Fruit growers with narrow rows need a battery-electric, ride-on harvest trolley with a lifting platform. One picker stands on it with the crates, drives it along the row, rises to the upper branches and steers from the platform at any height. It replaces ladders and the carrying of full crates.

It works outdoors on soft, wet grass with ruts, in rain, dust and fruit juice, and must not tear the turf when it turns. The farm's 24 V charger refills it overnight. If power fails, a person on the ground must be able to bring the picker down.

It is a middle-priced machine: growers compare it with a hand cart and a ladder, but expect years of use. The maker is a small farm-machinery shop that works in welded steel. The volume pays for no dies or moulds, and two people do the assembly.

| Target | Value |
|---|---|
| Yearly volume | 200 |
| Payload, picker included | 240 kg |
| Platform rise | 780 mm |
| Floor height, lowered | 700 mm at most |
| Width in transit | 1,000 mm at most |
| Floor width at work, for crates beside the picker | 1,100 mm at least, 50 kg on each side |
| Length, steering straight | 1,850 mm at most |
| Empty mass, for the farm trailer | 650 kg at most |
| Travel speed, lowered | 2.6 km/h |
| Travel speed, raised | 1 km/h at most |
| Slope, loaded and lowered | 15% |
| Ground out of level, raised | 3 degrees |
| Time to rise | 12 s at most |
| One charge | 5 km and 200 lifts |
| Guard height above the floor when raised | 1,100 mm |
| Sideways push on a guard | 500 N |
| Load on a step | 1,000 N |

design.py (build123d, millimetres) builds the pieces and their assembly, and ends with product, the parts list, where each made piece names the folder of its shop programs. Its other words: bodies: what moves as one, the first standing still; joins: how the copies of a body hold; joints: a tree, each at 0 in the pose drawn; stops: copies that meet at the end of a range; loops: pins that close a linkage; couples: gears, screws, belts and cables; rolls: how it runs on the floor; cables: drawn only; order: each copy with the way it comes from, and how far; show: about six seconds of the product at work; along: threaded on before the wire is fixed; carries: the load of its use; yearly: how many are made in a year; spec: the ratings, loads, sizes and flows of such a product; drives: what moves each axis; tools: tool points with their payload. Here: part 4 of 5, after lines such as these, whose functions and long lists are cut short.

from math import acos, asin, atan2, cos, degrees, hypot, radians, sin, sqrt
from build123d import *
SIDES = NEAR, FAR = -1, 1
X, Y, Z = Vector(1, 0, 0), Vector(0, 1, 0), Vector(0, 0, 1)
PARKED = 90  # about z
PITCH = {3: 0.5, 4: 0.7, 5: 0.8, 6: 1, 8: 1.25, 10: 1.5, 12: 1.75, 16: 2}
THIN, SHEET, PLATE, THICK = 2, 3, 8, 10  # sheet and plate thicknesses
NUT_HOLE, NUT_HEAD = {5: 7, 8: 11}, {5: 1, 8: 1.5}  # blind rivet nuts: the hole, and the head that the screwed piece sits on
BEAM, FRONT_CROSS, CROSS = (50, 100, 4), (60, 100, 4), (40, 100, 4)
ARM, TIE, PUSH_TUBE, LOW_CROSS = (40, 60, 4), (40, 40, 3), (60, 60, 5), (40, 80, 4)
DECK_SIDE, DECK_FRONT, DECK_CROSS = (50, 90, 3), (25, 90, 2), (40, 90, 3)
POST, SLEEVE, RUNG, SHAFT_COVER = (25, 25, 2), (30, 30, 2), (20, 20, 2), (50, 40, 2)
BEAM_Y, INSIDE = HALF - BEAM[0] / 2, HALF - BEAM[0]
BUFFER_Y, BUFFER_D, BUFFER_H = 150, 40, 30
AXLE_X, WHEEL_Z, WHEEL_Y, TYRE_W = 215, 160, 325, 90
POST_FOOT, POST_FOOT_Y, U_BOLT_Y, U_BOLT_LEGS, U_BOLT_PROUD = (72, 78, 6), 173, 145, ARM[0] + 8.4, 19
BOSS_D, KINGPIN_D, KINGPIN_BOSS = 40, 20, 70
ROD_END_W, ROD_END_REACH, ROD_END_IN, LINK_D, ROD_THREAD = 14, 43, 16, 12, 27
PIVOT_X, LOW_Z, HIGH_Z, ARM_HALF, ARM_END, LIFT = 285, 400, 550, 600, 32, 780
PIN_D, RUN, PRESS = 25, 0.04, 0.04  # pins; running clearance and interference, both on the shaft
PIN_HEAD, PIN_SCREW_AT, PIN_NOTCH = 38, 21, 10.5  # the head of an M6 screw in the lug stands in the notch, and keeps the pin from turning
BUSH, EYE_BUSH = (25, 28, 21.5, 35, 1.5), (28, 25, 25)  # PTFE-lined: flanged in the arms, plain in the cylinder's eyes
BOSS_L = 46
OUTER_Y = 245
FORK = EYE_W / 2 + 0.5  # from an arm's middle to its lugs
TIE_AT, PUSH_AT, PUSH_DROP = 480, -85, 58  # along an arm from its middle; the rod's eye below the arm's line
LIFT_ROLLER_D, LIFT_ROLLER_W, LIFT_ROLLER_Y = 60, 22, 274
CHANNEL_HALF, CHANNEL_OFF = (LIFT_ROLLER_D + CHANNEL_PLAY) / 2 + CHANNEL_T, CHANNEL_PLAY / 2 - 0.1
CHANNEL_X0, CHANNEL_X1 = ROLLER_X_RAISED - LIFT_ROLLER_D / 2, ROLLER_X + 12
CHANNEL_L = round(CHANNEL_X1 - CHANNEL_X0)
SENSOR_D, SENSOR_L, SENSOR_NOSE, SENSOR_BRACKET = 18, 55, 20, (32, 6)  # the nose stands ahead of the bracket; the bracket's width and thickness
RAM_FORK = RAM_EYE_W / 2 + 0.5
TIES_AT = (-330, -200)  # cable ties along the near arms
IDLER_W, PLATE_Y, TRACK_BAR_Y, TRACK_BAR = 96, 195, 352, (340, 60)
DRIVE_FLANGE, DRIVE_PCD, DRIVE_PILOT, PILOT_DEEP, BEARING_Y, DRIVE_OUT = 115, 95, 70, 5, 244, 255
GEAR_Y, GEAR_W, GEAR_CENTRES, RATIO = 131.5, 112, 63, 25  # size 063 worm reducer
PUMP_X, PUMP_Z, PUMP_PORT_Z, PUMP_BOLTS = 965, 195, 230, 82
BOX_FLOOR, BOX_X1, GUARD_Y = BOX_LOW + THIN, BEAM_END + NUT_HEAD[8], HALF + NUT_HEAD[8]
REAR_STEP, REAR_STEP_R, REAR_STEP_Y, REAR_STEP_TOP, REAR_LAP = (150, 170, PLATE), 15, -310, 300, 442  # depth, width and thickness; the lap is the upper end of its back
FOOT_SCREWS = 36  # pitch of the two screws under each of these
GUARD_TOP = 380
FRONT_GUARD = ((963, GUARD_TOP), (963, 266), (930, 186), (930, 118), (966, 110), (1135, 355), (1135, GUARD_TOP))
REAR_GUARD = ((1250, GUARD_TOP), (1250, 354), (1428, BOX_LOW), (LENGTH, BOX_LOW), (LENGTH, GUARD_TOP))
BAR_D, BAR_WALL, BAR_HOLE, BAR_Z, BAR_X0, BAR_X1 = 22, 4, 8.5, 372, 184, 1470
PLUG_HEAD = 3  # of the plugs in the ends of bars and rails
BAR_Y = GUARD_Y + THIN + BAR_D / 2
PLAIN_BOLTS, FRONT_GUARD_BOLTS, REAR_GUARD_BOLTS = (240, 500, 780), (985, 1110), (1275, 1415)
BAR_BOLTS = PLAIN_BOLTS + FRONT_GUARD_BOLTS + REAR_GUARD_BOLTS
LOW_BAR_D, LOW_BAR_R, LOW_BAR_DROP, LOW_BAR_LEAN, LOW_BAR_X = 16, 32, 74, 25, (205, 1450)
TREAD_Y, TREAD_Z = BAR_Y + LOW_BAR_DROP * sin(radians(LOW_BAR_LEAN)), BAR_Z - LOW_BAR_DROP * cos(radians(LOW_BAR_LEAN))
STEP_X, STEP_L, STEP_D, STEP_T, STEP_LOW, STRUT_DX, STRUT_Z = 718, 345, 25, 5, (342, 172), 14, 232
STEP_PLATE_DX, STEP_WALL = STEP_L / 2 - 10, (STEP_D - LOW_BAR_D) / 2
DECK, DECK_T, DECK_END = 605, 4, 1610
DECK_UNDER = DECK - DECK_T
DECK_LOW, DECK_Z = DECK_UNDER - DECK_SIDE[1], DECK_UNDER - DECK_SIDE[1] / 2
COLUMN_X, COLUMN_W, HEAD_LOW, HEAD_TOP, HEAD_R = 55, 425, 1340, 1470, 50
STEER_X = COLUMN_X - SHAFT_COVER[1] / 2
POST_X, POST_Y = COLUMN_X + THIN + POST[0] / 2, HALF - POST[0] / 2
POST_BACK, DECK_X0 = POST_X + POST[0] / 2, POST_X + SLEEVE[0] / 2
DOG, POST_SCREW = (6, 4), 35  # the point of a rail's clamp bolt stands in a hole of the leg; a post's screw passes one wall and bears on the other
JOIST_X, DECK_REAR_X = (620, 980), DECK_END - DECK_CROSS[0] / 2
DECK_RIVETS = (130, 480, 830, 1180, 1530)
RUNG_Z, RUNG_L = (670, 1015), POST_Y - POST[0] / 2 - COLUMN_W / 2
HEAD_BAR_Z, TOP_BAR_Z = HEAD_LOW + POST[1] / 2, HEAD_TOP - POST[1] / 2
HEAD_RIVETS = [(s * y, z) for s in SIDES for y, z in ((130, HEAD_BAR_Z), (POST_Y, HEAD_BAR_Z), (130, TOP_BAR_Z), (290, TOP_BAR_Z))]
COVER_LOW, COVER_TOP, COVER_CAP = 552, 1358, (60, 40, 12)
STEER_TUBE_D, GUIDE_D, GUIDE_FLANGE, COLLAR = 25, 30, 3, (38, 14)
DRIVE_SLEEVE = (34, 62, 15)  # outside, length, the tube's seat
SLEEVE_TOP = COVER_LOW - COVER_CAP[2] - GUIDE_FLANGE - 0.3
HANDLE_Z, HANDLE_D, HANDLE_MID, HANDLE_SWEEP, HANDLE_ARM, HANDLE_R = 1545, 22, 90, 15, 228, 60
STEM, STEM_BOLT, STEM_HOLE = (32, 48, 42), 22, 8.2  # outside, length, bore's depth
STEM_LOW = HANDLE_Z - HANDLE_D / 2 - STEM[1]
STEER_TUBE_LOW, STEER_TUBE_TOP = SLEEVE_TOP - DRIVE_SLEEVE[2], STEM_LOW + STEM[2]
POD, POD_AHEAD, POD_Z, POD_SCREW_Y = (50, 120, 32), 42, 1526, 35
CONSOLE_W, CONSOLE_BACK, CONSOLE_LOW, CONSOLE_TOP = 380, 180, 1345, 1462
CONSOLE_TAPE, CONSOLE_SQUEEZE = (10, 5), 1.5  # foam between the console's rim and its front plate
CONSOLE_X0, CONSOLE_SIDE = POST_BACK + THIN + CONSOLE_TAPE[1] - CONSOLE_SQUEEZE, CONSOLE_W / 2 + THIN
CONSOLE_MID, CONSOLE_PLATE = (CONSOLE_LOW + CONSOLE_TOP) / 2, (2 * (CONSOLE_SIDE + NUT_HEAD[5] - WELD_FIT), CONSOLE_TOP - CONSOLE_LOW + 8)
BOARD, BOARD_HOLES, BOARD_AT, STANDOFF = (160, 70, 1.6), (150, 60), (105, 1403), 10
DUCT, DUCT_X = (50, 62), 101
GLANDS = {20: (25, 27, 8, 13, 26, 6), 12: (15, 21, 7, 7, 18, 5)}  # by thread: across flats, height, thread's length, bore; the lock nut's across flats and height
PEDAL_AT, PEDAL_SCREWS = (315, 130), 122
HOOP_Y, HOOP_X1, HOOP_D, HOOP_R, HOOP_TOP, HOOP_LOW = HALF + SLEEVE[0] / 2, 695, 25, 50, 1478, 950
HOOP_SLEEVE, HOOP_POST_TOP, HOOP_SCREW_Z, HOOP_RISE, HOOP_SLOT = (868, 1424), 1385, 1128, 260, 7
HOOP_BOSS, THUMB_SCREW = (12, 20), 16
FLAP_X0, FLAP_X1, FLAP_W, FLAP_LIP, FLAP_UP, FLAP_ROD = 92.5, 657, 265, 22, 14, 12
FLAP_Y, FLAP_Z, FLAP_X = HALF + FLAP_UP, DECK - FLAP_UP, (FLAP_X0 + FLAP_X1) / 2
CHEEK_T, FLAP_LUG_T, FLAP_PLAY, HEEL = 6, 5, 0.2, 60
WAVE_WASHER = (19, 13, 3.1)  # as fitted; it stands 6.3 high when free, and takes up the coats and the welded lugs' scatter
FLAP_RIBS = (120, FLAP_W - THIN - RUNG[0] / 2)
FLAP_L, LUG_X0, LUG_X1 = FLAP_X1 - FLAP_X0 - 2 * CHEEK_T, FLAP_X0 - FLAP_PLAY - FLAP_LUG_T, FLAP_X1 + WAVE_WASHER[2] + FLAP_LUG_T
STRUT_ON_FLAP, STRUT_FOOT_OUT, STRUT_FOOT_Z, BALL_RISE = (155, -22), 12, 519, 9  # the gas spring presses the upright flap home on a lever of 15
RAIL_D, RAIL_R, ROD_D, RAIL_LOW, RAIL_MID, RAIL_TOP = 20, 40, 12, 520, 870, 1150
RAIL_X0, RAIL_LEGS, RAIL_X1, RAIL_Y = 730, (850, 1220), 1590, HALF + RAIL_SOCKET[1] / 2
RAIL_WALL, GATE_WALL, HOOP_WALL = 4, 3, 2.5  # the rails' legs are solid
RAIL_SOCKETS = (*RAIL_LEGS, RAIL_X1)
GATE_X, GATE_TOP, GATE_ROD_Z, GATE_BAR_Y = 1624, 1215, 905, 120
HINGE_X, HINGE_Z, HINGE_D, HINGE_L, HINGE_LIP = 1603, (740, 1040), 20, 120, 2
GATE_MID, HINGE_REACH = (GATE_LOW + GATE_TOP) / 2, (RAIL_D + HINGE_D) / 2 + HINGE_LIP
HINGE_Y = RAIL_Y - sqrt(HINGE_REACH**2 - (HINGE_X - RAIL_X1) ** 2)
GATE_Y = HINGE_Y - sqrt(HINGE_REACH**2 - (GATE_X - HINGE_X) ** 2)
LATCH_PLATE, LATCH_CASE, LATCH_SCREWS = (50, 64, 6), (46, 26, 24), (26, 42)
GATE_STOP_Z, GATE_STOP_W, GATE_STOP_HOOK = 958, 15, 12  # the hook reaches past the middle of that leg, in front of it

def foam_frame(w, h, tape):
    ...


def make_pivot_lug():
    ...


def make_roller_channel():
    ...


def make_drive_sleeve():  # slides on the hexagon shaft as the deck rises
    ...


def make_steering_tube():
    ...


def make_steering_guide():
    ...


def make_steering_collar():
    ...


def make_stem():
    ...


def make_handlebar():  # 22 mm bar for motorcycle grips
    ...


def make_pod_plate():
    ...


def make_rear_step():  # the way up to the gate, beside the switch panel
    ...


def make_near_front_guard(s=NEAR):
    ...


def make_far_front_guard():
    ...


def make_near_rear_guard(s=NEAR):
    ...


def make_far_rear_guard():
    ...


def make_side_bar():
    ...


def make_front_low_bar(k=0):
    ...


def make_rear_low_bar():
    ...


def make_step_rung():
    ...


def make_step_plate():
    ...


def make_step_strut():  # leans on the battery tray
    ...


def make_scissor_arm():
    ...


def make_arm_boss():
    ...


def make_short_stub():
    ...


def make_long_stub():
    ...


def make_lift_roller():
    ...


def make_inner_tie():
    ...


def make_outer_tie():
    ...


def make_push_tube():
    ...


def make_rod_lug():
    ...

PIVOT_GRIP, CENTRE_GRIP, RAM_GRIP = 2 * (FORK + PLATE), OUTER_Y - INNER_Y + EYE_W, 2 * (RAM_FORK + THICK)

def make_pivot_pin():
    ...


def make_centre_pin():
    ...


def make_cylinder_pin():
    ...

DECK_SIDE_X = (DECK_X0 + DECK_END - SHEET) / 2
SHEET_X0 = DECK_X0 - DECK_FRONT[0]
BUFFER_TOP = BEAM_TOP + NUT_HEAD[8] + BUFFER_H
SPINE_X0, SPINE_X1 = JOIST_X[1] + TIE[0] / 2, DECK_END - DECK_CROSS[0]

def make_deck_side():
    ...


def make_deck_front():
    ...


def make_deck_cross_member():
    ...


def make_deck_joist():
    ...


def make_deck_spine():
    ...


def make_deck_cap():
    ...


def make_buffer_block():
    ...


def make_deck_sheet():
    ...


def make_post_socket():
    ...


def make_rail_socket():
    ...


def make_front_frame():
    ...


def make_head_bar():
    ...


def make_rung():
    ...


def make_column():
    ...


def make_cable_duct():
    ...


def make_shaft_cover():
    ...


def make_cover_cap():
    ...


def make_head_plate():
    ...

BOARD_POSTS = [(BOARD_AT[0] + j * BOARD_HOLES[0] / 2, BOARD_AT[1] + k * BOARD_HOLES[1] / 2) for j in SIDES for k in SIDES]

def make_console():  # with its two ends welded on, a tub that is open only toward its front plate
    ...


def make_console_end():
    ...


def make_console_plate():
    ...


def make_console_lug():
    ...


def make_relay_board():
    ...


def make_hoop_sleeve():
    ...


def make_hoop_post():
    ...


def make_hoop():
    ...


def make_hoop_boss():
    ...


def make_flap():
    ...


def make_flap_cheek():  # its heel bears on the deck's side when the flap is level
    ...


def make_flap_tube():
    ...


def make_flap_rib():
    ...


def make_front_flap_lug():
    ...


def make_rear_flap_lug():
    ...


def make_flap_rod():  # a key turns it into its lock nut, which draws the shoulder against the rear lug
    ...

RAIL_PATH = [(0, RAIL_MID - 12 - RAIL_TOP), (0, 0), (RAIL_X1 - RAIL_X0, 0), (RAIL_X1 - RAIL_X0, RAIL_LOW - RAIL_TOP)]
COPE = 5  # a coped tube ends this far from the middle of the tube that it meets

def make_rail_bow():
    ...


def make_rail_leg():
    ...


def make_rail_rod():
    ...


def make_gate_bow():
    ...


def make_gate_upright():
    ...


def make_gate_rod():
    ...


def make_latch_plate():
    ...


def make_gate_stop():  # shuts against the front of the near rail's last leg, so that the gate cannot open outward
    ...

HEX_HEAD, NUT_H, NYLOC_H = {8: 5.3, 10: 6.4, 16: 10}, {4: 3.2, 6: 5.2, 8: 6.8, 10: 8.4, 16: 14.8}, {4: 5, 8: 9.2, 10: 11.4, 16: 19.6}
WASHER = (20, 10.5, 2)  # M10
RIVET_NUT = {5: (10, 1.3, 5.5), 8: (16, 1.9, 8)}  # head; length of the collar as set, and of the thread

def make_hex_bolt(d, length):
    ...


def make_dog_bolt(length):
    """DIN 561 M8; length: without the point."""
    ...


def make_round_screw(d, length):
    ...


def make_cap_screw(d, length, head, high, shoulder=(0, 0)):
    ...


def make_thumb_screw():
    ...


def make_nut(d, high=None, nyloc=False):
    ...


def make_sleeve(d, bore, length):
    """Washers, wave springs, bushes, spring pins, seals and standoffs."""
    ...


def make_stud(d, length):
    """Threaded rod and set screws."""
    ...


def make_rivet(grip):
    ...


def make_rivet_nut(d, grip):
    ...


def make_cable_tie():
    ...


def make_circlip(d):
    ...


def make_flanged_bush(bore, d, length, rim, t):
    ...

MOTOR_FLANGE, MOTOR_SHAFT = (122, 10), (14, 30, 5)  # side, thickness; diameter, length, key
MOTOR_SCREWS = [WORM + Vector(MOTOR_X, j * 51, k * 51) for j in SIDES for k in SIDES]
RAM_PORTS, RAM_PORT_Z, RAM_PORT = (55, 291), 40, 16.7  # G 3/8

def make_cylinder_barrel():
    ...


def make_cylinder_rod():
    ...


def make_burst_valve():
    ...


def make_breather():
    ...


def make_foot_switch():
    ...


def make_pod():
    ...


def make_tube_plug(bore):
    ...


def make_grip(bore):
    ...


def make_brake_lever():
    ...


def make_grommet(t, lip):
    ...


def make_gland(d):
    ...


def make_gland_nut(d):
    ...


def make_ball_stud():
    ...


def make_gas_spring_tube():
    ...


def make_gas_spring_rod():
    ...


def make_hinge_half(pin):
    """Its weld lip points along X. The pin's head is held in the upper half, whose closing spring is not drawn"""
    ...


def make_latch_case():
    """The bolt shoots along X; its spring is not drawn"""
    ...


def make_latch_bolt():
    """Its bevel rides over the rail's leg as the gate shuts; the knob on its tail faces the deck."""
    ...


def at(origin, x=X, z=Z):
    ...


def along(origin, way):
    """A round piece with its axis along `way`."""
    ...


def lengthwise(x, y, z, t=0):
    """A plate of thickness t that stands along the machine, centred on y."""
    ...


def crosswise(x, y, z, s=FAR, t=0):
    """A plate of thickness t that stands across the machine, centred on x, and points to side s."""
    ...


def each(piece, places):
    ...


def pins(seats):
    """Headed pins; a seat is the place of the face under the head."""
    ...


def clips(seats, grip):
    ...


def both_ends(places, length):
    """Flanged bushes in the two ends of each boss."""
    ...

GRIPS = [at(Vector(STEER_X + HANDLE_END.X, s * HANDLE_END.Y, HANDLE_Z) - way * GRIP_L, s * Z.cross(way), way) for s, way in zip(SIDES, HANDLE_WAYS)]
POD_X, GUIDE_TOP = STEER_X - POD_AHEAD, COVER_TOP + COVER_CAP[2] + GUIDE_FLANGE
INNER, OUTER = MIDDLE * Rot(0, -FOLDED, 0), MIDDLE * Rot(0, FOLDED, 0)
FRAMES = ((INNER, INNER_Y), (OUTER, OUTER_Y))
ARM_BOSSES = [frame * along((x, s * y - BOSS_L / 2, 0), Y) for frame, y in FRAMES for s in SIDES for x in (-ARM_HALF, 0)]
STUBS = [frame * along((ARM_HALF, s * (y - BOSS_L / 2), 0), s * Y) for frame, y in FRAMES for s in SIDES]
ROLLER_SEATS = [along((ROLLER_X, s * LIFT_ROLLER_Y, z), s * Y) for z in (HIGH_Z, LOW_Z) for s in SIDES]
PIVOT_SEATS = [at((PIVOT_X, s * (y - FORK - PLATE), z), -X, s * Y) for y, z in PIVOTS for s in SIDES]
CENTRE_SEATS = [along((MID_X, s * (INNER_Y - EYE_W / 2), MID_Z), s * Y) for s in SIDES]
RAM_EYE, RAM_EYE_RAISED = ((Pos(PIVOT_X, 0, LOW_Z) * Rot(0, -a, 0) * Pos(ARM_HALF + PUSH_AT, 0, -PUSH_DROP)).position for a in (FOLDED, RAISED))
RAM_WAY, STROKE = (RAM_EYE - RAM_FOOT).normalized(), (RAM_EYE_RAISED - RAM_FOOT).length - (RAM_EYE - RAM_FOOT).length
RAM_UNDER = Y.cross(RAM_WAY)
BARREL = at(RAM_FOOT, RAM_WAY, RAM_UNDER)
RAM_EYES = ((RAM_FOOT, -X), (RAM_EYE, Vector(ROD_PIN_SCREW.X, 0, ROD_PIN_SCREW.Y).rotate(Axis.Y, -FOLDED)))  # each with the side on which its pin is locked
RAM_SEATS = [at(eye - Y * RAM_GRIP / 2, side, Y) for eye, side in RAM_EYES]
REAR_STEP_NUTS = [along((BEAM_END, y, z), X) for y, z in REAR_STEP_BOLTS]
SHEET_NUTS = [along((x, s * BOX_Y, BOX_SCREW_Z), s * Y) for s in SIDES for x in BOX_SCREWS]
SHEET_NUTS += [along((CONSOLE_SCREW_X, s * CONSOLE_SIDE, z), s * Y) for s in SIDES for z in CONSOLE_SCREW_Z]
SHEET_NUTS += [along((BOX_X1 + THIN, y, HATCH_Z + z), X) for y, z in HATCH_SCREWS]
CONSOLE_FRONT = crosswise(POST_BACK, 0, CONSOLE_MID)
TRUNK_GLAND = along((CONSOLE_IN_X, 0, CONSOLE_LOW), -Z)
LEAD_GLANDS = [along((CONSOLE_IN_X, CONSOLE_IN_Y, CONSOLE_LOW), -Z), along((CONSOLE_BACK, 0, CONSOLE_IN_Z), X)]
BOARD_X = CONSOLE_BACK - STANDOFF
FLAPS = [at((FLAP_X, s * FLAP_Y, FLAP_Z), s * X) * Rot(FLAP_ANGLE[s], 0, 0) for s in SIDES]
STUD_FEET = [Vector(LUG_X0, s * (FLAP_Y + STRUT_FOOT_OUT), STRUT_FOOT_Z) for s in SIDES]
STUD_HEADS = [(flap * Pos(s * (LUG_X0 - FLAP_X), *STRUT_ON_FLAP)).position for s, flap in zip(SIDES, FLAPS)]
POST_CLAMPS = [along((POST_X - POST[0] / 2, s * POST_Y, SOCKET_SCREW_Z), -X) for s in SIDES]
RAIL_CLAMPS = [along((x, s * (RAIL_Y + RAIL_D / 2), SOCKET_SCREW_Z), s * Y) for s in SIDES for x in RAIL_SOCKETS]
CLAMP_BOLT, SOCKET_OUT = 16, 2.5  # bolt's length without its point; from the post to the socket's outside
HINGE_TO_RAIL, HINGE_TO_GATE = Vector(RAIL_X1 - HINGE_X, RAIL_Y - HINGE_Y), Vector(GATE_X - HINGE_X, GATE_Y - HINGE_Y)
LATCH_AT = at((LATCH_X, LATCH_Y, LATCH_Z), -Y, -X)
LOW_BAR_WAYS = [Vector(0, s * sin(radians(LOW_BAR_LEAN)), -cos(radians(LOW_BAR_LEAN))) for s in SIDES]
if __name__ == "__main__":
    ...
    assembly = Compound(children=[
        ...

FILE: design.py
        lengthwise(FRONT_GUARD[0][0], -GUARD_Y, GUARD_TOP) * make_near_front_guard(),  # Near front guard-1
        lengthwise(FRONT_GUARD[0][0], GUARD_Y, GUARD_TOP) * make_far_front_guard(),  # Far front guard-1
        lengthwise(REAR_GUARD[0][0], -GUARD_Y, GUARD_TOP) * make_near_rear_guard(),  # Near rear guard-1
        lengthwise(REAR_GUARD[0][0], GUARD_Y, GUARD_TOP) * make_far_rear_guard(),  # Far rear guard-1
        *each(make_rivet_nut(5, THIN), SHEET_NUTS),  # Sheet rivet nut
        *each(make_round_screw(5, 12), [nut * Pos(0, 0, NUT_HEAD[5] + THIN) for nut in SHEET_NUTS]),  # Cover screw
        *each(make_side_bar(), [Pos((BAR_X0 + BAR_X1) / 2, s * BAR_Y, BAR_Z) for s in SIDES]),  # Side bar
        *each(make_tube_plug(BAR_D - 2 * BAR_WALL), [along((x - k * PLUG_HEAD, s * BAR_Y, BAR_Z), k * X) for s in SIDES for x, k in ((BAR_X0, 1), (BAR_X1, -1))]),  # Tube plug
        *each(make_front_low_bar(), [at((LOW_BAR_X[0], s * BAR_Y, BAR_Z), X, X.cross(way)) for s, way in zip(SIDES, LOW_BAR_WAYS)]),  # Front low bar
        *each(make_rear_low_bar(), [at((LOW_BAR_X[1], s * BAR_Y, BAR_Z), -X, way.cross(X)) for s, way in zip(SIDES, LOW_BAR_WAYS)]),  # Rear low bar
        *each(make_step_rung(), [Pos(STEP_X, s * y, z) for s in SIDES for y, z in ((TREAD_Y, TREAD_Z), STEP_LOW)]),  # Step rung
        *each(make_step_plate(), [crosswise(STEP_X + k * STEP_PLATE_DX, s * TREAD_Y, TREAD_Z, s, STEP_T) for s in SIDES for k in SIDES]),  # Step plate
        *each(make_step_strut(), [crosswise(STEP_X + k * STRUT_DX, s * STEP_LOW[0], STEP_LOW[1], s, STEP_T) for s in SIDES for k in SIDES]),  # Step strut
        Pos(BOX_X1 + THIN, REAR_STEP_Y, REAR_STEP_TOP - REAR_STEP[2]) * make_rear_step(),  # Rear step-1
        *each(make_hex_bolt(8, 30), [nut * Pos(0, 0, NUT_HEAD[8] + THIN + REAR_STEP[2]) for nut in REAR_STEP_NUTS]),  # Rear step bolt
        *each(make_sleeve(*WASHER), [along((x, s * GUARD_Y, BAR_Z), s * Y) for s in SIDES for x in PLAIN_BOLTS]),  # Bar washer
        *each(make_round_screw(8, 40), [along((x, s * (BAR_Y + BAR_D / 2), BAR_Z), s * Y) for s in SIDES for x in BAR_BOLTS]),  # Bar bolt

        *each(make_scissor_arm(), [frame * Pos(0, s * y, 0) for frame, y in FRAMES for s in SIDES]),  # Scissor arm
        *each(make_arm_boss(), ARM_BOSSES),  # Arm boss
        *each(make_flanged_bush(*BUSH), both_ends(ARM_BOSSES, BOSS_L)),  # Arm bush
        *each(make_long_stub(), STUBS[:2]),  # Long stub
        *each(make_short_stub(), STUBS[2:]),  # Short stub
        *each(make_lift_roller(), ROLLER_SEATS),  # Lift roller
        *each(make_circlip(PIN_D), clips(ROLLER_SEATS, LIFT_ROLLER_W)),  # Roller circlip
        *each(make_inner_tie(), [INNER * at((k * TIE_AT, 0, 0), Y) for k in SIDES]),  # Inner tie
        *each(make_outer_tie(), [OUTER * at((k * TIE_AT, 0, 0), Y) for k in SIDES]),  # Outer tie
        INNER * at((PUSH_AT, 0, 0), Y) * make_push_tube(),  # Push tube-1
        *each(make_rod_lug(), [INNER * lengthwise(PUSH_AT, s * (RAM_FORK + THICK / 2), -PUSH_DROP, THICK) for s in SIDES]),  # Rod lug
        *each(make_cable_tie(), [frame * Pos(x, -y, 0) for frame, y in FRAMES for x in TIES_AT]),  # Cable tie
        *each(make_pivot_pin(), pins(PIVOT_SEATS)),  # Pivot pin
        *each(make_centre_pin(), pins(CENTRE_SEATS)),  # Centre pin
        *each(make_cylinder_pin(), pins(RAM_SEATS)),  # Cylinder pin
        *each(make_cap_screw(6, 8, 10, 6), [seat * along(X * PIN_SCREW_AT, -Z) for seat in PIVOT_SEATS + RAM_SEATS]),  # Pin screw
        *each(make_circlip(PIN_D), clips(PIVOT_SEATS, PIVOT_GRIP) + clips(CENTRE_SEATS, CENTRE_GRIP) + clips(RAM_SEATS, RAM_GRIP)),  # Pin circlip
        BARREL * make_cylinder_barrel(),  # Cylinder barrel-1
        at(RAM_EYE, RAM_WAY, RAM_UNDER) * make_cylinder_rod(),  # Cylinder rod-1
        *each(make_sleeve(*EYE_BUSH), [along(eye - Y * EYE_BUSH[2] / 2, Y) for eye, _ in RAM_EYES]),  # Eye bush
        BARREL * Pos(RAM_PORTS[0], 0, RAM_PORT_Z) * make_burst_valve(),  # Burst valve-1
        BARREL * Pos(RAM_PORTS[1], 0, RAM_PORT_Z) * make_breather(),  # Breather-1

        *each(make_deck_side(), [Pos(DECK_SIDE_X, s * BEAM_Y, DECK_Z) for s in SIDES]),  # Deck side

        at((DECK_X0 - DECK_FRONT[0] / 2, 0, DECK_Z), Y) * make_deck_front(),  # Deck front-1
        *each(make_deck_cross_member(), [at((x, 0, DECK_Z), Y) for x in (AXLE_X, DECK_REAR_X)]),  # Deck cross member
        *each(make_deck_joist(), [at((x, 0, DECK_UNDER - TIE[1] / 2), Y) for x in JOIST_X]),  # Deck joist
        Pos((SPINE_X0 + SPINE_X1) / 2, 0, DECK_UNDER - TIE[1] / 2) * make_deck_spine(),  # Deck spine-1
        *each(make_deck_cap(), [crosswise(DECK_END - SHEET, s * BEAM_Y, DECK_Z) for s in SIDES]),  # Deck cap
        *each(make_pivot_lug(), [lengthwise(PIVOT_X, s * (OUTER_Y + k * (FORK + PLATE / 2)), HIGH_Z, PLATE) for s in SIDES for k in SIDES]),  # Pivot lug
        *each(make_roller_channel(), [at((CHANNEL_X0 + CHANNEL_L / 2, s * INSIDE, HIGH_Z - CHANNEL_OFF), -s * X) for s in SIDES]),  # Roller channel
        *each(make_buffer_block(), [Pos(DECK_REAR_X, s * BUFFER_Y, BUFFER_TOP) for s in SIDES]),  # Buffer block
        *each(make_post_socket(), [at((POST_X, s * POST_Y, DECK_Z), Z, -X) for s in SIDES]),  # Post socket
        *each(make_rail_socket(), [at((x, s * RAIL_Y, (DECK_UNDER + RAIL_LOW) / 2), Z, s * Y) for s in SIDES for x in RAIL_SOCKETS]),  # Rail socket
        *each(make_nut(8), [clamp * Pos(0, 0, SOCKET_OUT) for clamp in POST_CLAMPS + RAIL_CLAMPS]),  # Socket nut
        *each(make_nut(8, 4), [clamp * Pos(0, 0, SOCKET_OUT + NUT_H[8]) for clamp in RAIL_CLAMPS]),  # Clamp lock nut
        *each(make_dog_bolt(CLAMP_BOLT), [clamp * Pos(0, 0, CLAMP_BOLT) for clamp in RAIL_CLAMPS]),  # Clamp bolt
        *each(make_stud(8, POST_SCREW), [clamp * Pos(0, 0, POST_SCREW - POST[0] + POST[2]) for clamp in POST_CLAMPS]),  # Post screw
        *each(make_hoop_post(), [at((HOOP_X1, s * HOOP_Y, (HOOP_POST_TOP + DECK_LOW) / 2), Z, Y) for s in SIDES]),  # Hoop post
        *each(make_front_flap_lug(), [crosswise(LUG_X0 + FLAP_LUG_T / 2, s * FLAP_Y, FLAP_Z, s, FLAP_LUG_T) for s in SIDES]),  # Front flap lug
        *each(make_rear_flap_lug(), [crosswise(LUG_X1 - FLAP_LUG_T / 2, s * FLAP_Y, FLAP_Z, s, FLAP_LUG_T) for s in SIDES]),  # Rear flap lug
        Pos(SHEET_X0, 0, DECK_UNDER) * make_deck_sheet(),  # Deck sheet-1
        *each(make_rivet(DECK_T + DECK_SIDE[2]), [Pos(x, s * BEAM_Y, DECK) for s in SIDES for x in DECK_RIVETS]),  # Deck rivet
        Pos(DUCT_X, 0, DECK_UNDER - 2) * make_grommet(DECK_T, 0.75),  # Deck grommet-1
        Pos(*PEDAL_AT, DECK) * make_foot_switch(),  # Foot switch-1
        *each(make_round_screw(4, 16), [Pos(PEDAL_AT[0] + k * PEDAL_SCREWS / 2, PEDAL_AT[1], DECK + SHEET) for k in SIDES]),  # Foot switch screw
        *each(make_nut(4, nyloc=True), [along((PEDAL_AT[0] + k * PEDAL_SCREWS / 2, PEDAL_AT[1], DECK_UNDER), -Z) for k in SIDES]),  # Foot switch nut

        crosswise(POST_X, 0, TOP_BAR_Z) * make_front_frame(),  # Front frame-1
        at((POST_X, 0, HEAD_BAR_Z), Y) * make_head_bar(),  # Head bar-1
        Pos(COLUMN_X, 0, DECK) * make_column(),  # Column-1
        *each(make_rung(), [at((POST_X, s * (COLUMN_W + RUNG_L) / 2, z), Y) for s in SIDES for z in RUNG_Z]),  # Rung
        Pos(COLUMN_X + THIN, 0, DECK) * make_cable_duct(),  # Cable duct-1
        at((STEER_X, 0, (COVER_LOW + COVER_TOP) / 2), Z, X) * make_shaft_cover(),  # Shaft cover-1
        *each(make_cover_cap(), [Pos(STEER_X, 0, z) for z in (COVER_LOW - COVER_CAP[2], COVER_TOP)]),  # Cover cap
        *each(make_hoop_sleeve(), [at((POST_X, s * HOOP_Y, sum(HOOP_SLEEVE) / 2), Z, -X) for s in SIDES]),  # Hoop sleeve
        *each(make_console_lug(), [lengthwise(POST_BACK, s * (CONSOLE_SIDE + NUT_HEAD[5] + THIN / 2), CONSOLE_MID, THIN) for s in SIDES]),  # Console lug
        CONSOLE_FRONT * make_console_plate(),  # Console plate-1
        CONSOLE_FRONT * Pos(0, 0, THIN) * foam_frame(*CONSOLE_PLATE, CONSOLE_TAPE),  # Console tape-1
        Pos(CONSOLE_X0, 0, CONSOLE_LOW) * make_console(),  # Console-1
        *each(make_console_end(), [lengthwise(CONSOLE_X0, s * (CONSOLE_W + THIN) / 2, CONSOLE_LOW, THIN) for s in SIDES]),  # Console end
        TRUNK_GLAND * make_gland(20),  # Trunk gland-1
        TRUNK_GLAND * Pos(0, 0, -THIN) * make_gland_nut(20),  # Trunk gland nut-1
        *each(make_gland(12), LEAD_GLANDS),  # Lead gland
        *each(make_gland_nut(12), [gland * Pos(0, 0, -THIN) for gland in LEAD_GLANDS]),  # Lead gland nut
        *each(make_sleeve(4.2, 3, STANDOFF), [along((CONSOLE_BACK, y, z), -X) for y, z in BOARD_POSTS]),  # Standoff
        at((BOARD_X, *BOARD_AT), -Y, -X) * make_relay_board(),  # Relay board-1
        *each(make_round_screw(3, 6), [along((BOARD_X - BOARD[2], y, z), -X) for y, z in BOARD_POSTS]),  # Board screw
        crosswise(COLUMN_X, 0, HEAD_LOW) * make_head_plate(),  # Head plate-1
        *each(make_rivet(THIN + POST[2]), [along((COLUMN_X, y, z), -X) for y, z in HEAD_RIVETS]),  # Head rivet
        *each(make_steering_guide(), [Pos(STEER_X, 0, COVER_LOW - COVER_CAP[2] - GUIDE_FLANGE), along((STEER_X, 0, GUIDE_TOP), -Z)]),  # Steering guide
        at((STEER_X, 0, (STEER_TUBE_LOW + STEER_TUBE_TOP) / 2), Z, X) * make_steering_tube(),  # Steering tube-1
        Pos(STEER_X, 0, SLEEVE_TOP - DRIVE_SLEEVE[1]) * make_drive_sleeve(),  # Drive sleeve-1
        at((STEER_X, 0, GUIDE_TOP), -X) * make_steering_collar(),  # Steering collar-1
        along((STEER_X - STEER_TUBE_D / 2 - 6, 0, GUIDE_TOP + COLLAR[1] / 2), -X) * make_stud(6, 6),  # Set screw-1
        Pos(STEER_X, 0, STEM_LOW) * make_stem(),  # Stem-1
        along((STEER_X - STEM[0] / 2, 0, STEM_LOW + STEM_BOLT), -X) * make_hex_bolt(8, 45),  # Stem bolt-1
        along((STEER_X + STEM[0] / 2, 0, STEM_LOW + STEM_BOLT), X) * make_nut(8, nyloc=True),  # Stem nut-1
        Pos(STEER_X, 0, HANDLE_Z) * make_handlebar(),  # Handlebar-1
        Pos(STEER_X, 0, POD_Z - SHEET) * make_pod_plate(),  # Pod plate-1
        Pos(POD_X, 0, POD_Z) * make_pod(),  # Instrument pod-1
        *each(make_round_screw(5, 12), [along((POD_X, s * POD_SCREW_Y, POD_Z - SHEET), -Z) for s in SIDES]),  # Pod screw
        GRIPS[0] * make_grip(0.97 * HANDLE_D),  # Grip-1
        GRIPS[1] * make_grip(HANDLE_D),  # Throttle-1
        *each(make_brake_lever(), GRIPS),  # Brake lever

        *each(make_hoop(), [lengthwise(POST_X, s * HOOP_Y, HOOP_TOP) for s in SIDES]),  # Hoop
        *each(make_hoop_boss(), [along((POST_X - HOOP_D / 2, s * HOOP_Y, HOOP_SCREW_Z), X) for s in SIDES]),  # Hoop boss
        *each(make_thumb_screw(), [along((POST_X - SLEEVE[0] / 2, s * HOOP_Y, HOOP_SCREW_Z), -X) for s in SIDES]),  # Thumb screw
        *each(make_flap(), FLAPS),  # Flap
        *each(make_flap_tube(), FLAPS),  # Flap tube
        *each(make_flap_rib(), [flap * Pos(0, y, FLAP_UP - THIN - RUNG[1] / 2) for flap in FLAPS for y in FLAP_RIBS]),  # Flap rib
        *each(make_flap_cheek(), [flap * crosswise(k * (FLAP_L + CHEEK_T) / 2, 0, 0, FAR, CHEEK_T) for flap in FLAPS for k in SIDES]),  # Flap cheek
        *each(make_flap_rod(), [along((LUG_X0, s * FLAP_Y, FLAP_Z), X) for s in SIDES]),  # Flap rod
        *each(make_nut(10, nyloc=True), [at((LUG_X1, s * FLAP_Y, FLAP_Z), Z, X) for s in SIDES]),  # Flap nut
        *each(make_sleeve(*WAVE_WASHER), [along((FLAP_X1, s * FLAP_Y, FLAP_Z), X) for s in SIDES]),  # Wave washer
        *each(make_nut(6), [along(head, X) for head in STUD_HEADS]),  # Stud nut
        *each(make_nut(6, 3), [along(foot + X * FLAP_LUG_T, X) for foot in STUD_FEET]),  # Stud lock nut
        *each(make_ball_stud(), [along(spot, -X) for spot in STUD_FEET + STUD_HEADS]),  # Ball stud
        *each(make_gas_spring_rod(), [at(head - X * BALL_RISE, foot - head, -X) for foot, head in zip(STUD_FEET, STUD_HEADS)]),  # Gas spring rod
        *each(make_gas_spring_tube(), [at(foot - X * BALL_RISE, head - foot, -X) for foot, head in zip(STUD_FEET, STUD_HEADS)]),  # Gas spring tube
        *each(make_rail_bow(), [lengthwise(RAIL_X0, s * RAIL_Y, RAIL_TOP) for s in SIDES]),  # Rail bow
        *each(make_rail_leg(), [at((x, s * RAIL_Y, (RAIL_TOP - COPE + RAIL_LOW) / 2), Z, X) for s in SIDES for x in RAIL_LEGS]),  # Rail leg
        *each(make_rail_rod(), [Pos((RAIL_X0 + RAIL_X1) / 2, s * RAIL_Y, RAIL_MID) for s in SIDES]),  # Rail rod
        *each(make_tube_plug(RAIL_D - 2 * RAIL_WALL), [Pos(RAIL_X0, s * RAIL_Y, RAIL_TOP + RAIL_PATH[0][1] - PLUG_HEAD) for s in SIDES]),  # Rail plug
        *each(make_gate_bow(), [at((GATE_X, 0, GATE_MID), k * Y, X) for k in SIDES]),  # Gate bow
        *each(make_gate_upright(), [at((GATE_X, s * GATE_BAR_Y, GATE_MID), Z, Y) for s in SIDES]),  # Gate upright
        at((GATE_X, 0, GATE_ROD_Z), Y) * make_gate_rod(),  # Gate rod-1
        Pos(GATE_X, -GATE_Y, GATE_STOP_Z) * make_gate_stop(),  # Gate stop-1
        *each(make_hinge_half(True), [at((HINGE_X, HINGE_Y, z), HINGE_TO_RAIL) for z in HINGE_Z]),  # Hinge pin half
        *each(make_hinge_half(False), [at((HINGE_X, HINGE_Y, z), HINGE_TO_GATE) for z in HINGE_Z]),  # Hinge socket half
        LATCH_AT * Pos(0, 0, -LATCH_PLATE[2]) * make_latch_plate(),  # Latch plate-1
        LATCH_AT * make_latch_case(),  # Latch case-1
        LATCH_AT * make_latch_bolt(),  # Latch bolt-1
        *each(make_round_screw(5, 8), [LATCH_AT * Pos(0, 0, THIN) * spot for spot in GridLocations(*LATCH_SCREWS, 2, 2)]),  # Latch screw
    ])
    assembly.location = Rot(0, 0, PARKED)


# ---------------------------------------------------------------- what the pieces are made of
GREY, RED, DARK, BLACK, ZINC = "#68728a paint", "#d8283c paint", "#3a3d44 paint", "black paint", "zinc steel"
STEEL, S355, C45 = "mild steel S235", "structural steel S355", "steel C45"


def made(material, finish, names):
    return {name: {"folder": name.lower().replace(" ", "_"), "material": material, "finish": finish} for name in names.split(", ")}


def standard(name, names):
    return {piece: {"bought": name} for piece in names.split(", ")}


def unit(name, material, finish, grams, *threads, **more):
    return {"bought": name, "material": material, "finish": finish, "grams": grams, **({"threads": list(threads)} if threads else {}), **more}


def thread(male, d, start, way, length, pitch=None):
    return {"male": male, "d": d, "pitch": pitch or PITCH[d], "from": tuple(Vector(start)), "to": tuple(Vector(start) + way * length)}


def panel_part(name, finish, grams):
    return unit(name, "PA6", finish, grams, thread(True, 22, (0, 0, 0), -Z, 14, 1.5))


def floor_part(name, material, finish, grams):
    return unit(name, material, finish, grams, *(thread(False, 5, (0, k * FOOT_SCREWS / 2, 0), Z, 12) for k in SIDES))


def rivet_nut(d, sheet, grip, grams):
    _, collar, length = RIVET_NUT[d]
    return unit(f"blind rivet nut M{d}, flat head, sheet {sheet}, steel", ZINC, ZINC, grams, thread(False, d, -Z * (grip + collar), -Z, length), set=True)


def circlip(d, grams):
    return unit(f"retaining ring DIN 471-A{d}", "spring steel", "blackened steel", grams)


def gland(d, clamps, grams):
    return unit(f"cable gland M{d} x 1.5, IP68, clamps {clamps}", "PA6", "black plastic", grams, thread(True, d, (0, 0, 0), -Z, GLANDS[d][2], 1.5))


def gland_nut(d, grams):
    return unit(f"lock nut M{d} x 1.5 for a cable gland", "PA6", "black plastic", grams, thread(False, d, (0, 0, 0), -Z, GLANDS[d][5], 1.5))


def proximity_switch(contact):
    return unit(f"inductive proximity switch M18, 24 V, {contact}, 2 wires, senses at 12 mm, IP67", "brass", "chrome", 75, thread(True, SENSOR_D, (0, 0, 0), -Z, SENSOR_NOSE + SENSOR_BRACKET[1], 1))


MOTOR, REDUCER = "DC motor 24 V 1500 W, 2800 rpm, with spring brake 8 N m", "worm reducer size 063, 25:1, hollow output 25"
WHEEL, ROD_END = "pneumatic wheel 3.50-6, tractor tread, on a 4-bolt steel rim", "rod end SI10, female M10, PTFE-lined"
CYLINDER, GAS_SPRING = "welded hydraulic cylinder, bore 50, rod 30, stroke 200, closed 405, 180 bar", "stop-and-stay gas spring with friction brake, 100 N, 235 long, stroke 90"
HINGE, LATCH = "weld-on spring hinge, 20 dia, 120 long, captive pin, closes with 5 N m", "sprung slam latch, bolt 12 x 14, travel 20, 5 to 7 N"
BEARING_6204, BEARING_6206 = "ball bearing 6204-2RS, 20 x 47 x 14", "ball bearing 6206-2RS, 30 x 62 x 16"
LINED_BUSH = unit("flanged composite bush 25 x 28 x 21.5, flange 35", "steel with PTFE lining", ZINC, 24)
REDUCER_THREADS = [thread(False, 8, Vector(DRIVE_PCD / 2, s * (PLATE_Y - GEAR_Y), 0).rotate(Axis.Y, 45 + 90 * k), -s * Y, 18) for s in SIDES for k in range(4)]
G38 = 1.337  # pitch of the G 3/8 ports

PIECES = {
    **made(S355, GREY, "Near beam, Far beam, Front cross member, Axle cross member, Rear cross member, Leg, Roller stop, Pivot lug, Roller channel"),
    **made(STEEL, GREY, "Beam cap, Apron, Apron rim, Leg gusset, Steering housing, Housing flange, Thread boss, Prop rest, Switch bracket"),
    **made(S355, DARK, "Low cross member, Keel plate, Axle beam, Axle post, Post foot, Kingpin boss, Relay boss, Lock stop, Hoop"),
    **made(STEEL, DARK, "Mud plate, Hoop boss"),
    **made(S355, GREY, "Deck side, Deck front, Deck cross member, Deck joist, Deck spine, Post socket, Rail socket, Hoop post, Front flap lug, Rear flap lug"),
    **made(S355, GREY, "Front frame, Head bar, Rung, Hoop sleeve, Flap, Flap tube, Flap rib, Flap cheek"),
    **made(STEEL, GREY, "Deck cap, Buffer block, Column, Cable duct, Shaft cover, Cover cap, Console lug, Console plate, Console, Console end"),
    **made(STEEL, RED, "Head plate, Near front guard, Far front guard, Near rear guard, Far rear guard, Rear tray, Box hood, Box end, Switch panel"),
    **made(S355, BLACK, "Knuckle, Stub axle, Steering arm, Relay arm, Steering hub, Steering crank, Stem, Handlebar"),
    **made(S355, BLACK, "Track cross member, Track plate, Track spreader, Track bar, Sprocket"),
    **made(STEEL, BLACK, "Wheel hub, Relay sleeve, Pod plate, Tension block, Track roller, Drive housing, Sprocket hub, Sprocket disc"),
    **made(S355, BLACK, "Battery tray, Tray rib, Side bar, Front low bar, Rear low bar, Step rung, Step plate, Step strut, Rear step"),
    **made(S355, BLACK, "Scissor arm, Arm boss, Long stub, Short stub, Inner tie, Outer tie, Push tube, Rod lug, Service prop"),
    **made(S355, BLACK, "Rail bow, Rail leg, Rail rod, Gate bow, Gate upright, Gate rod, Gate stop, Latch plate"),
    **made(STEEL, BLACK, "Battery frame"),
    **made(STEEL, ZINC, "Hub spacer, Roller spacer, Roller collar, End washer"),
    **made(S355, "blackened steel", "Steering tube, Drive sleeve, Steering collar"),  # zinc, passivated black
    **made(C45, ZINC, "Kingpin, Relay pin, Drag link, Tie rod, Roller axle, Tension axle, Pivot pin, Centre pin, Cylinder pin, Flap rod, Drive shaft"),
    **made("alloy steel 42CrMo4", ZINC, "Steering shaft"),
    **made("acetal (POM)", "black plastic", "Steering guide, Lift roller"),
    **made("aluminium 5052-H32", "aluminium", "Deck sheet"),
    **made("FR4", "green plastic", "Relay board"),
    # All screws but the thumb screws have a lock nut or go in with medium thread locker.
    **standard("ISO4017 M8x20", "Tray bolt"),
    **standard("ISO4017 M8x30", "Rear step bolt"),
    **standard("ISO4017 M8x45", "Stem bolt"),
    **standard("ISO4017 M10x16", "Wheel bolt"),
    **standard("ISO4017 M10x20", "Power unit bolt"),
    **standard("ISO4017 M10x25", "Outer axle bolt, End bolt, Housing bolt"),
    **standard("ISO4017 M16x30", "Inner axle bolt"),
    **standard("ISO4762 M6x8", "Pin screw"),
    **standard("ISO4762 M6x20", "Motor screw"),
    **standard("ISO4762 M8x35", "Reducer screw"),
    **standard("ISO4762 M10x20", "Subframe bolt"),
    **standard("ISO7380 M6x12", "Mud plate screw"),
    **standard("ISO7380 M8x40", "Bar bolt"),
    **standard("ISO7380 M10x40", "Link bolt"),
    **standard("ISO7380 M10x55", "Relay bolt"),
    **standard("ISO7045 M3x6", "Board screw"),
    **standard("ISO7045 M4x10", "Lamp screw"),
    **standard("ISO7045 M4x16", "Foot switch screw"),
    **standard("ISO7045 M5x8", "Latch screw"),
    **standard("ISO7045 M5x12", "Floor screw, Pod screw, Cover screw"),
    **standard("ISO4026 M6x6", "Set screw"),
    **standard("ISO4026 M8x35", "Post screw"),
    **standard("ISO4032 M6", "Stud nut"),
    **standard("ISO4032 M8", "Socket nut"),
    **standard("ISO4035 M6", "Stud lock nut"),
    **standard("ISO4035 M8", "Clamp lock nut"),
    **standard("ISO4035 M10", "Jam nut"),
    **standard("ISO10511 M4", "Foot switch nut"),
    **standard("ISO7040 M8", "Battery nut, Stem nut, Tension nut, U bolt nut"),
    **standard("ISO7040 M10", "Link nut, Flap nut"),
    **standard("ISO7040 M16", "Axle nut"),
    **standard("ISO7089 M10", "Bar washer, Link washer"),
    **standard("ISO7089 M12", "Prop washer"),
    **standard("ISO7089 M16", "Axle washer, Inner axle washer"),
    **standard("ROD M8x70", "Tension screw"),
    **standard("ROD M8x280", "Battery rod"),
    **standard("STANDOFF M3x10", "Standoff"),
    "Wheel bearing inner ring": unit(BEARING_6204, "bearing steel", "steel", 33),
    "Wheel bearing outer ring": unit(BEARING_6204, "bearing steel", "steel", 73),
    "Drive bearing inner ring": unit(BEARING_6206, "bearing steel", "steel", 65),
    "Drive bearing outer ring": unit(BEARING_6206, "bearing steel", "steel", 135),
    "Shaft seal": unit("lip seal DIN 3760 A35-52-7, NBR", "rubber", "black rubber", 18),
    "Key": unit("feather key DIN 6885 A8x7x40", C45, "steel", 17),
    "Spring pin": unit("roll pin ISO 8752, 6 dia, 40 long", "spring steel", "blackened steel", 5.3),
    "Steering bush": LINED_BUSH,
    "Arm bush": LINED_BUSH,
    "Eye bush": unit("wrapped composite bush 25 x 28 x 25", "steel with PTFE lining", ZINC, 23),
    "Kingpin shim": unit("shim ring 20 x 28 x 1, steel, DIN 988", "steel", "steel", 2.4),
    "Housing washer": unit("hardened clamping washer DIN 6340, 10.5 x 28 x 4", "steel", ZINC, 16),
    "Wave washer": unit("crest-to-crest wave washer 13 x 19, three turns of 0.25 strip, 6.3 free, 70 N at 3.1", "stainless spring steel", "steel", 1),
    "Clamp bolt": unit("hexagon set screw with dog point DIN 561, M8 x 20, 8.8", "steel", ZINC, 11, thread(True, 8, (0, 0, 0), -Z, CLAMP_BOLT)),
    "U bolt": unit("square U-bolt M8, 40 inside, 79 long", "steel", ZINC, 81, *(thread(True, 8, (k * U_BOLT_LEGS / 2, 0, ARM[1] + U_BOLT_PROUD), -Z, 25) for k in SIDES)),
    "Bronze bush": unit("flanged sintered bush 20 x 26 x 20, flange 32 x 3", "sintered bronze", "bronze", 34),
    **{name: circlip(PIN_D, 1.8) for name in ("Hub circlip", "Roller circlip", "Pin circlip")},
    "Kingpin circlip": circlip(KINGPIN_D, 1.3),
    "Head rivet": unit("blind rivet ISO 15977, 4.8 dia, 10 long", "aluminium", "aluminium", 1.2, set=True),
    "Deck rivet": unit("blind rivet ISO 15977, 4.8 dia, 12 long", "aluminium", "aluminium", 1.4, set=True),
    "Frame rivet nut": rivet_nut(8, "3-5.5", BEAM[2], 7.3),
    "Sheet rivet nut": rivet_nut(5, "0.5-3", THIN, 2),
    "Cable tie": unit("cable tie 4.8 x 300, nylon, 220 N", "PA6", "black plastic", 2, flexible=True),
    "Rod end": unit(ROD_END, "steel", ZINC, 55, thread(False, 10, X * ROD_END_REACH, -X, 20)),
    "Rod end ball": unit(ROD_END, "bearing steel", "chrome", 17),
    "Tyre": unit(WHEEL, "rubber", "black rubber", 2100),
    "Rim": unit(WHEEL, "steel", BLACK, 1400),
    "Rubber track": unit("rubber track belt 120 x 56 x 20, steel-corded, with a forged steel link in each drive lug", "rubber", "black rubber", 6200),
    "Reducer case": unit(REDUCER, "aluminium", DARK, 3600, *REDUCER_THREADS, *(thread(False, 6, spot, -X, MOTOR_FLANGE[1]) for spot in MOTOR_SCREWS)),
    "Reducer wheel": unit(REDUCER, "bronze", "steel", 1900),
    "Reducer worm": unit(REDUCER, "steel", "steel", 700),
    "Motor stator": unit(MOTOR, "steel", BLACK, 7000),
    "Motor rotor": unit(MOTOR, "steel", "steel", 3500),
    "Motor brake": unit(MOTOR, "steel", ZINC, 2000),
    "Cylinder barrel": unit(CYLINDER, "steel", BLACK, 3833, *(thread(False, RAM_PORT, (x, 0, RAM_PORT_Z), -Z, 12, G38) for x in RAM_PORTS)),
    "Cylinder rod": unit(CYLINDER, "steel, hard chromed", "chrome", 2712),
    "Burst valve": unit("hose-burst valve in an elbow, G 3/8, 350 bar", "steel", ZINC, 130, thread(True, RAM_PORT, (0, 0, 0), -Z, 11, G38)),
    "Breather": unit("breather plug G 3/8", "brass", "brass", 30, thread(True, RAM_PORT, (0, 0, 0), -Z, 9, G38)),
    "Power unit": unit("hydraulic power unit 24 V 800 W, 2.5 l/min, 2 l tank, check and lowering valves, relief valve sealed at 115 bar", "steel", BLACK, 11000, *(thread(False, 10, (s * PUMP_BOLTS / 2, 0, 0), Z, 20) for s in SIDES)),
    "Battery": unit("lead-acid traction battery 6 V 200 Ah", "lead in polypropylene", "black plastic", 29000),
    "Battery fuse": unit("battery post fuse 32 V 300 A, in a covered holder with its pole clamp", "PA6", "red plastic", 120),
    "Motor controller": floor_part("four-quadrant DC motor controller 24 V 150 A, IP65, speed mode, with creep and inhibit inputs and brake output", "aluminium", "aluminium", 1100),
    "Contactor": floor_part("sealed main contactor 24 V 400 A", "PA6", "black plastic", 480),
    "Fuse holder": floor_part("covered fuse holder with 25 A charging fuse and 7.5 A control fuse", "PA6", "black plastic", 150),
    "Terminal rail": floor_part("terminal rail, 20 ways, 4 mm2, 32 A", "PA6", "dark grey plastic", 170),
    "Tilt switch": floor_part("tilt switch 24 V, NC, opens at 3 degrees", "PA6", "black plastic", 110),
    "Limit switch": proximity_switch("NC"),
    "Deck switch": proximity_switch("NO"),
    "Stop button": panel_part("mushroom emergency stop XB2-BS542, 2 NC", "red plastic", 30),
    "Lift switch": panel_part("raise-lower switch XB2-BD53, spring-centred, 2 NO", "black plastic", 22),
    "Ground switch": panel_part("raise-lower key switch XB2-BG73, spring-centred, 2 NO", "chrome", 45),
    "Direction switch": panel_part("forward-reverse switch XB2-BD33, 2 NO", "black plastic", 22),
    "Key switch": panel_part("key switch XB2-BG21, 1 NO", "chrome", 45),
    "Isolator": unit("battery isolator switch 24 V 350 A, with M10 studs", "PA6", "black plastic", 190, thread(False, 22, (0, 0, 0), -Z, 13, 1.5)),
    "Isolator handle": panel_part("handle with 22 mm bush for the battery isolator", "red plastic", 35),
    "Lowering knob": panel_part("pull knob with 22 mm bush and Bowden cable", "red plastic", 60),
    "Ring nut": unit("ring nut M22 x 1.5", "PA6", "black plastic", 3, thread(False, 22, (0, 0, 0), Z, 8, 1.5)),
    "Charging socket": panel_part("charging socket 22 mm, 3 poles, 24 V 25 A; the plug ties the third pole to minus", "black plastic", 30),
    "Contact block": unit("terminal block with ring nut for 22 mm panel parts", "PA6", "dark grey plastic", 35, thread(False, 22, (0, 0, 0), -Z, 13, 1.5)),
    "Foot switch": unit("dead-man foot switch TFS-402, 15 A", "steel", DARK, 260),
    "Lamp": unit("LED work lamp 24 V 18 W", "aluminium", "#c8ccd0 paint", 170),
    "Instrument pod": unit("instrument pod with battery gauge and horn, 24 V, with brass inserts", "ABS", "#e6e6ea plastic", 170, *(thread(False, 5, (0, s * POD_SCREW_Y, 0), Z, 12) for s in SIDES)),
    "Grip": unit("handlebar grip for 22 mm bars", "rubber", "#e6e6ea plastic", 70),
    "Throttle": unit("Hall twist throttle 5 V, clamp for 22 mm bars", "rubber", "#e6e6ea plastic", 130),
    "Brake lever": unit("brake lever with cut-out switch, clamp for 22 mm bars", "aluminium", "black plastic", 150),
    "Buffer": unit("rubber buffer 40 x 30 M8, stud 23 mm", "rubber", "black rubber", 65, thread(True, 8, (0, 0, 0), -Z, 23)),
    "Tube plug": unit("ribbed end plug for a 14 mm bore", "rubber", "black rubber", 4),
    "Rail plug": unit("ribbed end plug for a 12 mm bore", "rubber", "black rubber", 3),
    "Deck grommet": unit("snap-in cable bush, 25 hole, 4 mm panel", "rubber", "black rubber", 3, flexible=True),
    "Trunk gland": gland(20, "7 to 13", 10),
    "Trunk gland nut": gland_nut(20, 2),
    "Lead gland": gland(12, "3 to 6.5", 3),
    "Lead gland nut": gland_nut(12, 1),
    "Entry plate": unit("snap-in cable entry plate with push-through membranes, IP65, for an opening of 196 x 26", "TPE", "black rubber", 60, flexible=True),
    "Hatch tape": unit("self-adhesive EPDM foam tape 8 x 1.5", "foam", "black rubber", 2),
    "Console tape": unit("self-adhesive EPDM foam tape 10 x 5", "foam", "black rubber", 7),
    "Thumb screw": unit("knurled thumb screw M6 x 16, with collar, head 24 x 15", "steel", "blackened steel", 29, thread(True, 6, (0, 0, 0), -Z, THUMB_SCREW)),
    "Ball stud": unit(GAS_SPRING, "steel", ZINC, 6, thread(True, 6, (0, 0, 0), -Z, 10)),
    "Gas spring tube": unit(GAS_SPRING, STEEL, BLACK, 61),
    "Gas spring rod": unit(GAS_SPRING, "steel", "chrome", 32),
    "Hinge pin half": unit(HINGE, STEEL, BLACK, 175),
    "Hinge socket half": unit(HINGE, STEEL, BLACK, 115),
    "Latch case": unit(LATCH, STEEL, BLACK, 130),
    "Latch bolt": unit(LATCH, STEEL, BLACK, 170),
    "Small prop washer": unit("small washer ISO 7092, 13 x 20 x 2", "steel", ZINC, 2.8),
    "Prop screw": unit("shoulder screw 12 x 30, M10, ISO 7379, 12.9", "steel", "blackened steel", 49, thread(True, 10, (0, 0, 0), -Z, 16)),
}

# ---------------------------------------------------------------- order of assembly; each step says what its copies move with and are joined to
BODIES, JOINS = {"chassis": []}, []
NAMES = ("near", "far")


def c(name, *numbers):
    return [f"{name}-{k}" for k in numbers or (1,)]


def nth(name, k, count=1, skip=0):
    """The k-th set of `count` copies, after the first `skip`."""
    return c(name, *range(skip + k * count + 1, skip + (k + 1) * count + 1))


def parked(point):
    return [round(value, 6) for value in Vector(point).rotate(Axis.Z, PARKED)]


def moved(way, travel):
    return {"path": [parked(move) for move in way]} if isinstance(way, list) else {"from": parked(way), "travel": travel} if travel else {}


def put(copies, body, way=Z, travel=0, beside=(), **joins):
    """beside: (copies, body) pairs of the same bought unit, which go in with the first."""
    for some, owner in ((copies, body), *beside):
        BODIES.setdefault(owner, []).extend(some)
    JOINS.extend([copy, host, how] for how, hosts in joins.items() for copy in copies for host in hosts)
    return {"put": copies + [copy for some, _ in beside for copy in some], **moved(way, travel)}


def group(name, steps, way, travel=0):
    """Built on the bench, then fitted as one."""
    return [{"group": name, "steps": list(steps)}, {"put": ["@" + name], **moved(way, travel)}]


def bushes(name, first, body, host, way):
    return [put(c(name, first + i), body, way * k, 25, press=host) for i, k in enumerate(SIDES)]


def bearing(k, body, axle_body, way, seat, name="Wheel bearing"):
    return put(c(f"{name} outer ring", k), body, way, 70, [(c(f"{name} inner ring", k), axle_body)], press=seat)
